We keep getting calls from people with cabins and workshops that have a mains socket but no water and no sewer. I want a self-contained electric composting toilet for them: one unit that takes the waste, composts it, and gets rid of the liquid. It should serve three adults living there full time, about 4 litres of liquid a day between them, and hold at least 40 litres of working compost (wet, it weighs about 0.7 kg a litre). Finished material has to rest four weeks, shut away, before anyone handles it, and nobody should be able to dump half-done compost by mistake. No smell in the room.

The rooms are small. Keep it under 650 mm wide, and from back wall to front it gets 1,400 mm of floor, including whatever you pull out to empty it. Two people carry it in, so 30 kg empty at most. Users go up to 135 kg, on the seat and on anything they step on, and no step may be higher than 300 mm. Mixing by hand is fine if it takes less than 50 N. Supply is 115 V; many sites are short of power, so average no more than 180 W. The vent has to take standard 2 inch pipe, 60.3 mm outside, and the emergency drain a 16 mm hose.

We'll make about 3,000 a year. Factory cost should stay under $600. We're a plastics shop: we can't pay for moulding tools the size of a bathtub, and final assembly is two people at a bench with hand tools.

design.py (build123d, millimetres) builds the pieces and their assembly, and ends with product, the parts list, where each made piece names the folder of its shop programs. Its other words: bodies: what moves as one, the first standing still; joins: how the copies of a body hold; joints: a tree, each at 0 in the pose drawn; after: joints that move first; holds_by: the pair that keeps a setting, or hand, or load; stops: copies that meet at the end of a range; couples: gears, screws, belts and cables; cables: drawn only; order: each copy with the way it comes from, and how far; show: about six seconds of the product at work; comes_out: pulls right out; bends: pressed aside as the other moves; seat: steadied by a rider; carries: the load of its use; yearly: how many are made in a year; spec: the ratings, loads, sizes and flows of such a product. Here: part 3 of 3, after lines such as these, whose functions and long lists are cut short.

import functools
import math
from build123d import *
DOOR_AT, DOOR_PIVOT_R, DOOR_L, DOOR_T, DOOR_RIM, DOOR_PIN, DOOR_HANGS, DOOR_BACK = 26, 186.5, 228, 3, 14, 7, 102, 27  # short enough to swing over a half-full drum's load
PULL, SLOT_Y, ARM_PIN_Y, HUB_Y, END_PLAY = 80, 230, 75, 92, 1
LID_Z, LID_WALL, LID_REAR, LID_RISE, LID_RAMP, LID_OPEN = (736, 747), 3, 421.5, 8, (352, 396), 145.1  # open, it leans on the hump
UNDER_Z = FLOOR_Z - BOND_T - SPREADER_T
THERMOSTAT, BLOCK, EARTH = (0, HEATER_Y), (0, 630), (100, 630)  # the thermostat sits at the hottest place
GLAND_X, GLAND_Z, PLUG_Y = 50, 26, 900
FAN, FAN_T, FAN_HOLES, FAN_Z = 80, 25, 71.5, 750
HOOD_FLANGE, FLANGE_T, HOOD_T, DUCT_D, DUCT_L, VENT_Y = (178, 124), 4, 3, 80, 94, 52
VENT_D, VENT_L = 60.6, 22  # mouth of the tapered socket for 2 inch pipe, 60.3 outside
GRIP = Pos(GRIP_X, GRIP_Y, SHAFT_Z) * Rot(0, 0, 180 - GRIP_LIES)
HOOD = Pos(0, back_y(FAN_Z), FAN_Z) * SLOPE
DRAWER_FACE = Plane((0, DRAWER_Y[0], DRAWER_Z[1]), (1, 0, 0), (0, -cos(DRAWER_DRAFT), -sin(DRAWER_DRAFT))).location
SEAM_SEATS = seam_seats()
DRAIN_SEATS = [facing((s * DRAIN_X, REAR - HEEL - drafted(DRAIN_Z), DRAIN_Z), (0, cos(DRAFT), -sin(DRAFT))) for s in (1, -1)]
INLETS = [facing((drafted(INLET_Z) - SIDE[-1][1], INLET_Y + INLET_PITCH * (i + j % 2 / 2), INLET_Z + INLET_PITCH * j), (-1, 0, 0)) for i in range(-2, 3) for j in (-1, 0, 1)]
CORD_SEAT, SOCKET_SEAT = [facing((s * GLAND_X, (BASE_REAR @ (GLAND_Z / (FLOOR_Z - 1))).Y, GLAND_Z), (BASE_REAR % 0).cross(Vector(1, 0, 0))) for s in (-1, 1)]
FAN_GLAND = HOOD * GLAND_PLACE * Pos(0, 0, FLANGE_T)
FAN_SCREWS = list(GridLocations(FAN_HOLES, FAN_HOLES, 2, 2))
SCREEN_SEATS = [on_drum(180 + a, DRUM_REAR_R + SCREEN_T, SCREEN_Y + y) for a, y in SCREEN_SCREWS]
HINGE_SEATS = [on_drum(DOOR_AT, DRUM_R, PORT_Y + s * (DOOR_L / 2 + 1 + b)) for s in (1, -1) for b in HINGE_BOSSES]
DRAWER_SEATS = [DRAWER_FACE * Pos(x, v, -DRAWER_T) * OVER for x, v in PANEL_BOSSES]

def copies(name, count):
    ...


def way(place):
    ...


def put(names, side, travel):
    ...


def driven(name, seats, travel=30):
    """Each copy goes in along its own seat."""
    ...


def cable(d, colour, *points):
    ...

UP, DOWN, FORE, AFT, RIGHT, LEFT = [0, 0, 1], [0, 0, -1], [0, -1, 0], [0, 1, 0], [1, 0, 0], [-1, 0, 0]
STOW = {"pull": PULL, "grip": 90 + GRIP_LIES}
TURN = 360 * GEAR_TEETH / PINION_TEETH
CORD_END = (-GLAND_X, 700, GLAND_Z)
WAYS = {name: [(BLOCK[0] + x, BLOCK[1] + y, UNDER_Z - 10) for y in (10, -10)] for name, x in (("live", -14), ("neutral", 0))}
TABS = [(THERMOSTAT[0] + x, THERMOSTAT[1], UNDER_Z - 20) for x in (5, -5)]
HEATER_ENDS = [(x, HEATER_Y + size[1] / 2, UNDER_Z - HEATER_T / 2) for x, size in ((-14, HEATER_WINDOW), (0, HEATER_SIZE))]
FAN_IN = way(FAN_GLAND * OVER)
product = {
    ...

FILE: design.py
    "cables": [
        cable(6.5, "black", ((-GLAND_X, PLUG_Y - 18, 11), FORE), ((-GLAND_X, 765, GLAND_Z - 1.5), FORE), (CORD_END, FORE)),
        cable(2.5, "brown", (CORD_END, FORE), (WAYS["live"][0], FORE)),
        cable(2.5, "blue", (CORD_END, FORE), (WAYS["neutral"][0], FORE)),
        cable(2.5, "green", (CORD_END, FORE), ((40, 675, 36), RIGHT), ((EARTH[0], EARTH[1] + 16, UNDER_Z - 1), FORE)),
        cable(2.5, "brown", (WAYS["live"][1], FORE), ((10, 480, 24), FORE), (TABS[0], FORE)),
        cable(2.5, "brown", (TABS[1], LEFT), (HEATER_ENDS[0], AFT)),
        cable(2.5, "blue", (WAYS["neutral"][1], FORE), (HEATER_ENDS[1], FORE)),
        *[cable(2, colour, (WAYS[pole][0], AFT), ((SOCKET_SEAT * Pos(u, 0, -12)).position, AFT)) for colour, pole, u in (("brown", "live", -2.5), ("blue", "neutral", 2.5))],
        cable(5, "white", ((SOCKET_SEAT * Pos(0, 0, 42)).position, AFT), ((55, 850, 140), UP), ((66, 872, 700), UP),
              ((FAN_GLAND * Pos(0, 0, 26)).position, FAN_IN), ((FAN_GLAND * Pos(0, 0, -16)).position, FAN_IN), ((HOOD * Pos(-FAN / 2, -26, 3 - FAN_T)).position, LEFT)),
    ],
    "order": [
        {"put": ["Tank-1"]}, *driven("Overflow gasket", DRAIN_SEATS), *driven("Overflow fitting", DRAIN_SEATS),
        {"put": copies("Overflow nut", 2), "path": [list(Vector(way(DRAIN_SEATS[0])) * -15), [0, 0, 540]]}, put("Overflow cap-1", way(DRAIN_SEATS[1]), 30),
        put(copies("Runner", 2), UP, 560), put(copies("Post", 4), DOWN, 20),
        {"group": "hot plate", "steps": [
            {"put": ["Heat spreader-1"]}, put([*copies("Stud", 4), "Earth stud-1"], UP, 15), put(["Heater-1", "Thermostat-1", "Terminal block-1", "Earth tag-1"], DOWN, 20),
            put([*copies("Stud nut", 4), "Earth nut-1"], DOWN, 25), put("Bond sheet-1", UP, 10)]},
        put("@hot plate", DOWN, 50),
        {"group": "base", "steps": [
            {"put": ["Base-1"]}, put("Edge seal-1", UP, 15), put(["Cable gland-1", "Fan socket-1"], way(CORD_SEAT), 15),
            {"put": copies("Gland nut", 2), "path": [list(Vector(way(CORD_SEAT)) * -12), [0, 0, 40]]},
            *[put(pad, UP, 50) for pad in copies("Insulation", 3)]]},
        put("@base", DOWN, 60), put(copies("Base screw", 4), DOWN, 30), put("Plug-1", AFT, 20),
        {"group": "works", "steps": [
            {"put": ["Drum-1"]}, put("Screen-1", DOWN, 20), *driven("Screen screw", SCREEN_SEATS),
            {"group": "door", "steps": [{"put": ["Drum door-1"]}, put("Door hinge-1", AFT, 15), put("Door hinge-2", FORE, 15)]},
            {"put": ["@door"], "path": [[-14, 0, -20], [0, 740, 0]]}, *driven("Door screw", HINGE_SEATS),
            put(copies("Stop wedge", 3), FORE, 40), put(copies("Wedge screw", 9), AFT, 720),
            {"group": "front wall", "steps": [{"put": ["Front bearing wall-1"]}, put("Pawl-1", AFT, 20), put(copies("Pawl screw", 2), AFT, 30)]},
            put("@front wall", FORE, 40), put("Drum spacer-1", FORE, 20), put("Drum washer-1", FORE, 20), put("Drum bolt-1", FORE, 40),
            put("Drum washer-2", AFT, 730), put("Drum nut-1", AFT, 730),
            put("Gear cap-1", AFT, 20), put(copies("Gear screw", 6), AFT, 60), put("Rear bearing wall-1", AFT, 40),
            {"group": "shaft", "steps": [{"put": ["Shaft-1"]}, put("Pinion-1", AFT, 70), put("Pinion pin-1", RIGHT, 55)]},
            {"put": ["@shaft"], "path": [[0, -50, 0], [0, 0, 80]]}]},
        put("@works", UP, 420), put(copies("Rear wall screw", 4), AFT, 30), put(copies("Front wall screw", 2), FORE, 30),
        put("Stool hanger-1", FORE, 20), put(copies("Hanger screw", 2), FORE, 40), put("Release knob-1", FORE, 70),
        {"put": copies("Knob clip", 2), "path": [[0, 0, -40], [0, -80, 0]]},
        {"group": "top", "steps": [
            {"put": ["Upper shell-1"]}, put("Deck ring-1", DOWN, 320), put("Crank pocket-1", FORE, 130),
            {"group": "fan unit", "steps": [
                {"put": ["Vent hood-1"]}, put("Fan-1", FAN_IN, 20), put(copies("Fan screw", 4), FAN_IN, 45),
                *[{"put": [nut], "path": [list(Vector(FAN_IN) * -8), [-at.position.X, 0, 0]]} for nut, at in zip(copies("Fan nut", 4), FAN_SCREWS)],
                put("Fan gland-1", way(HOOD), 20), put("Gland nut-3", FAN_IN, 40)]},
            put("@fan unit", way(HOOD), 60), put(copies("Hood screw", 4), way(HOOD), 30),
            put(copies("Seat hinge", 2), UP, 20), put(copies("Seat bolt", 2), UP, 40), put(copies("Seat washer", 2), DOWN, 320), put(copies("Seat nut", 2), DOWN, 320)]},
        put("@top", UP, 320), *driven("Seam screw", SEAM_SEATS), *driven("Screw cap", SEAM_SEATS, 15), put("Fan plug-1", way(SOCKET_SEAT), 20),
        {"group": "crank", "steps": [
            {"put": ["Crank arm-1"]}, put("Crank rod-1", AFT, 40), put("Crank grip-1", list((GRIP * Rot(0, 90, 0)).z_axis.direction), 30), put(copies("Crank pin", 2), UP, 30)]},
        put("@crank", FORE, 300), {"put": ["Drive pin-1"], "path": [[-50, 0, 0], [0, 0, 180]]}, {"put": ["Drive clip-1"], "path": [[0, 0, 15], [-60, 0, 0], [0, 0, 160]]},
        put("Bowl liner-1", UP, 200), put("Seat-1", UP, 140), put("Lid-1", UP, 120),

        *[{"put": [pin], "path": [[-s * 35, 0, 0], [0, 45, 0], [0, 0, 120]]} for pin, s in zip(copies("Hinge pin", 2), (1, -1))],
        {"group": "drawer", "steps": [{"put": ["Drawer-1"]}, put("Drawer front-1", way(DRAWER_FACE), 20), put(copies("Drawer screw", 4), way(DRAWER_SEATS[0]), 30), put("Drawer cover-1", UP, 30)]},
        put("@drawer", FORE, 400), {"put": ["Footstool-1"], "path": [[0, 0, 15], [0, -40, 0]]},
    ],
    "show": [
        {"move": {"lid": LID_OPEN, "pull": PULL}, "seconds": 1},
        {"move": {"grip": STOW["grip"]}, "seconds": 0.5},
        {"move": {"crank": TURN / 4, "door": DOOR_HANGS}, "seconds": 1, "steady": True},
        {"move": {"crank": TURN * 3 / 4}, "seconds": 1.5, "steady": True},
        {"move": {"crank": TURN, "door": 0}, "seconds": 1, "steady": True},
        {"move": {"grip": 0}, "seconds": 0.4},
        {"move": {"pull": 0, "lid": 0}, "seconds": 0.8},
        {"move": {"stool": 260}, "seconds": 0.6},
        {"move": {"drawer": 300}, "seconds": 0.8},
    ],
    "carries": [{"on": ["Seat-1"], "newtons": 1500}, {"on": ["Footstool-1"], "newtons": 1500}],
    "spec": {
        "grams": 29300, "size": [572, None, 845], "volts": 115, "watts": 285, "hot": {"Heater-1": 65},
        "work": [{"drive": "crank", "by": "hand", "out": "drum", "newtons": 20000}],
        "loads": [{"joint": "drum", "newton_metres": 20}],
        "flows": [{"of": "air", "bar": 0, "in": list((INLETS[7] * Pos(0, 0, -30)).position), "out": list(HOOD.position + Vector(0, VENT_Y - VENT_D / 2, 0))}],
    },
}
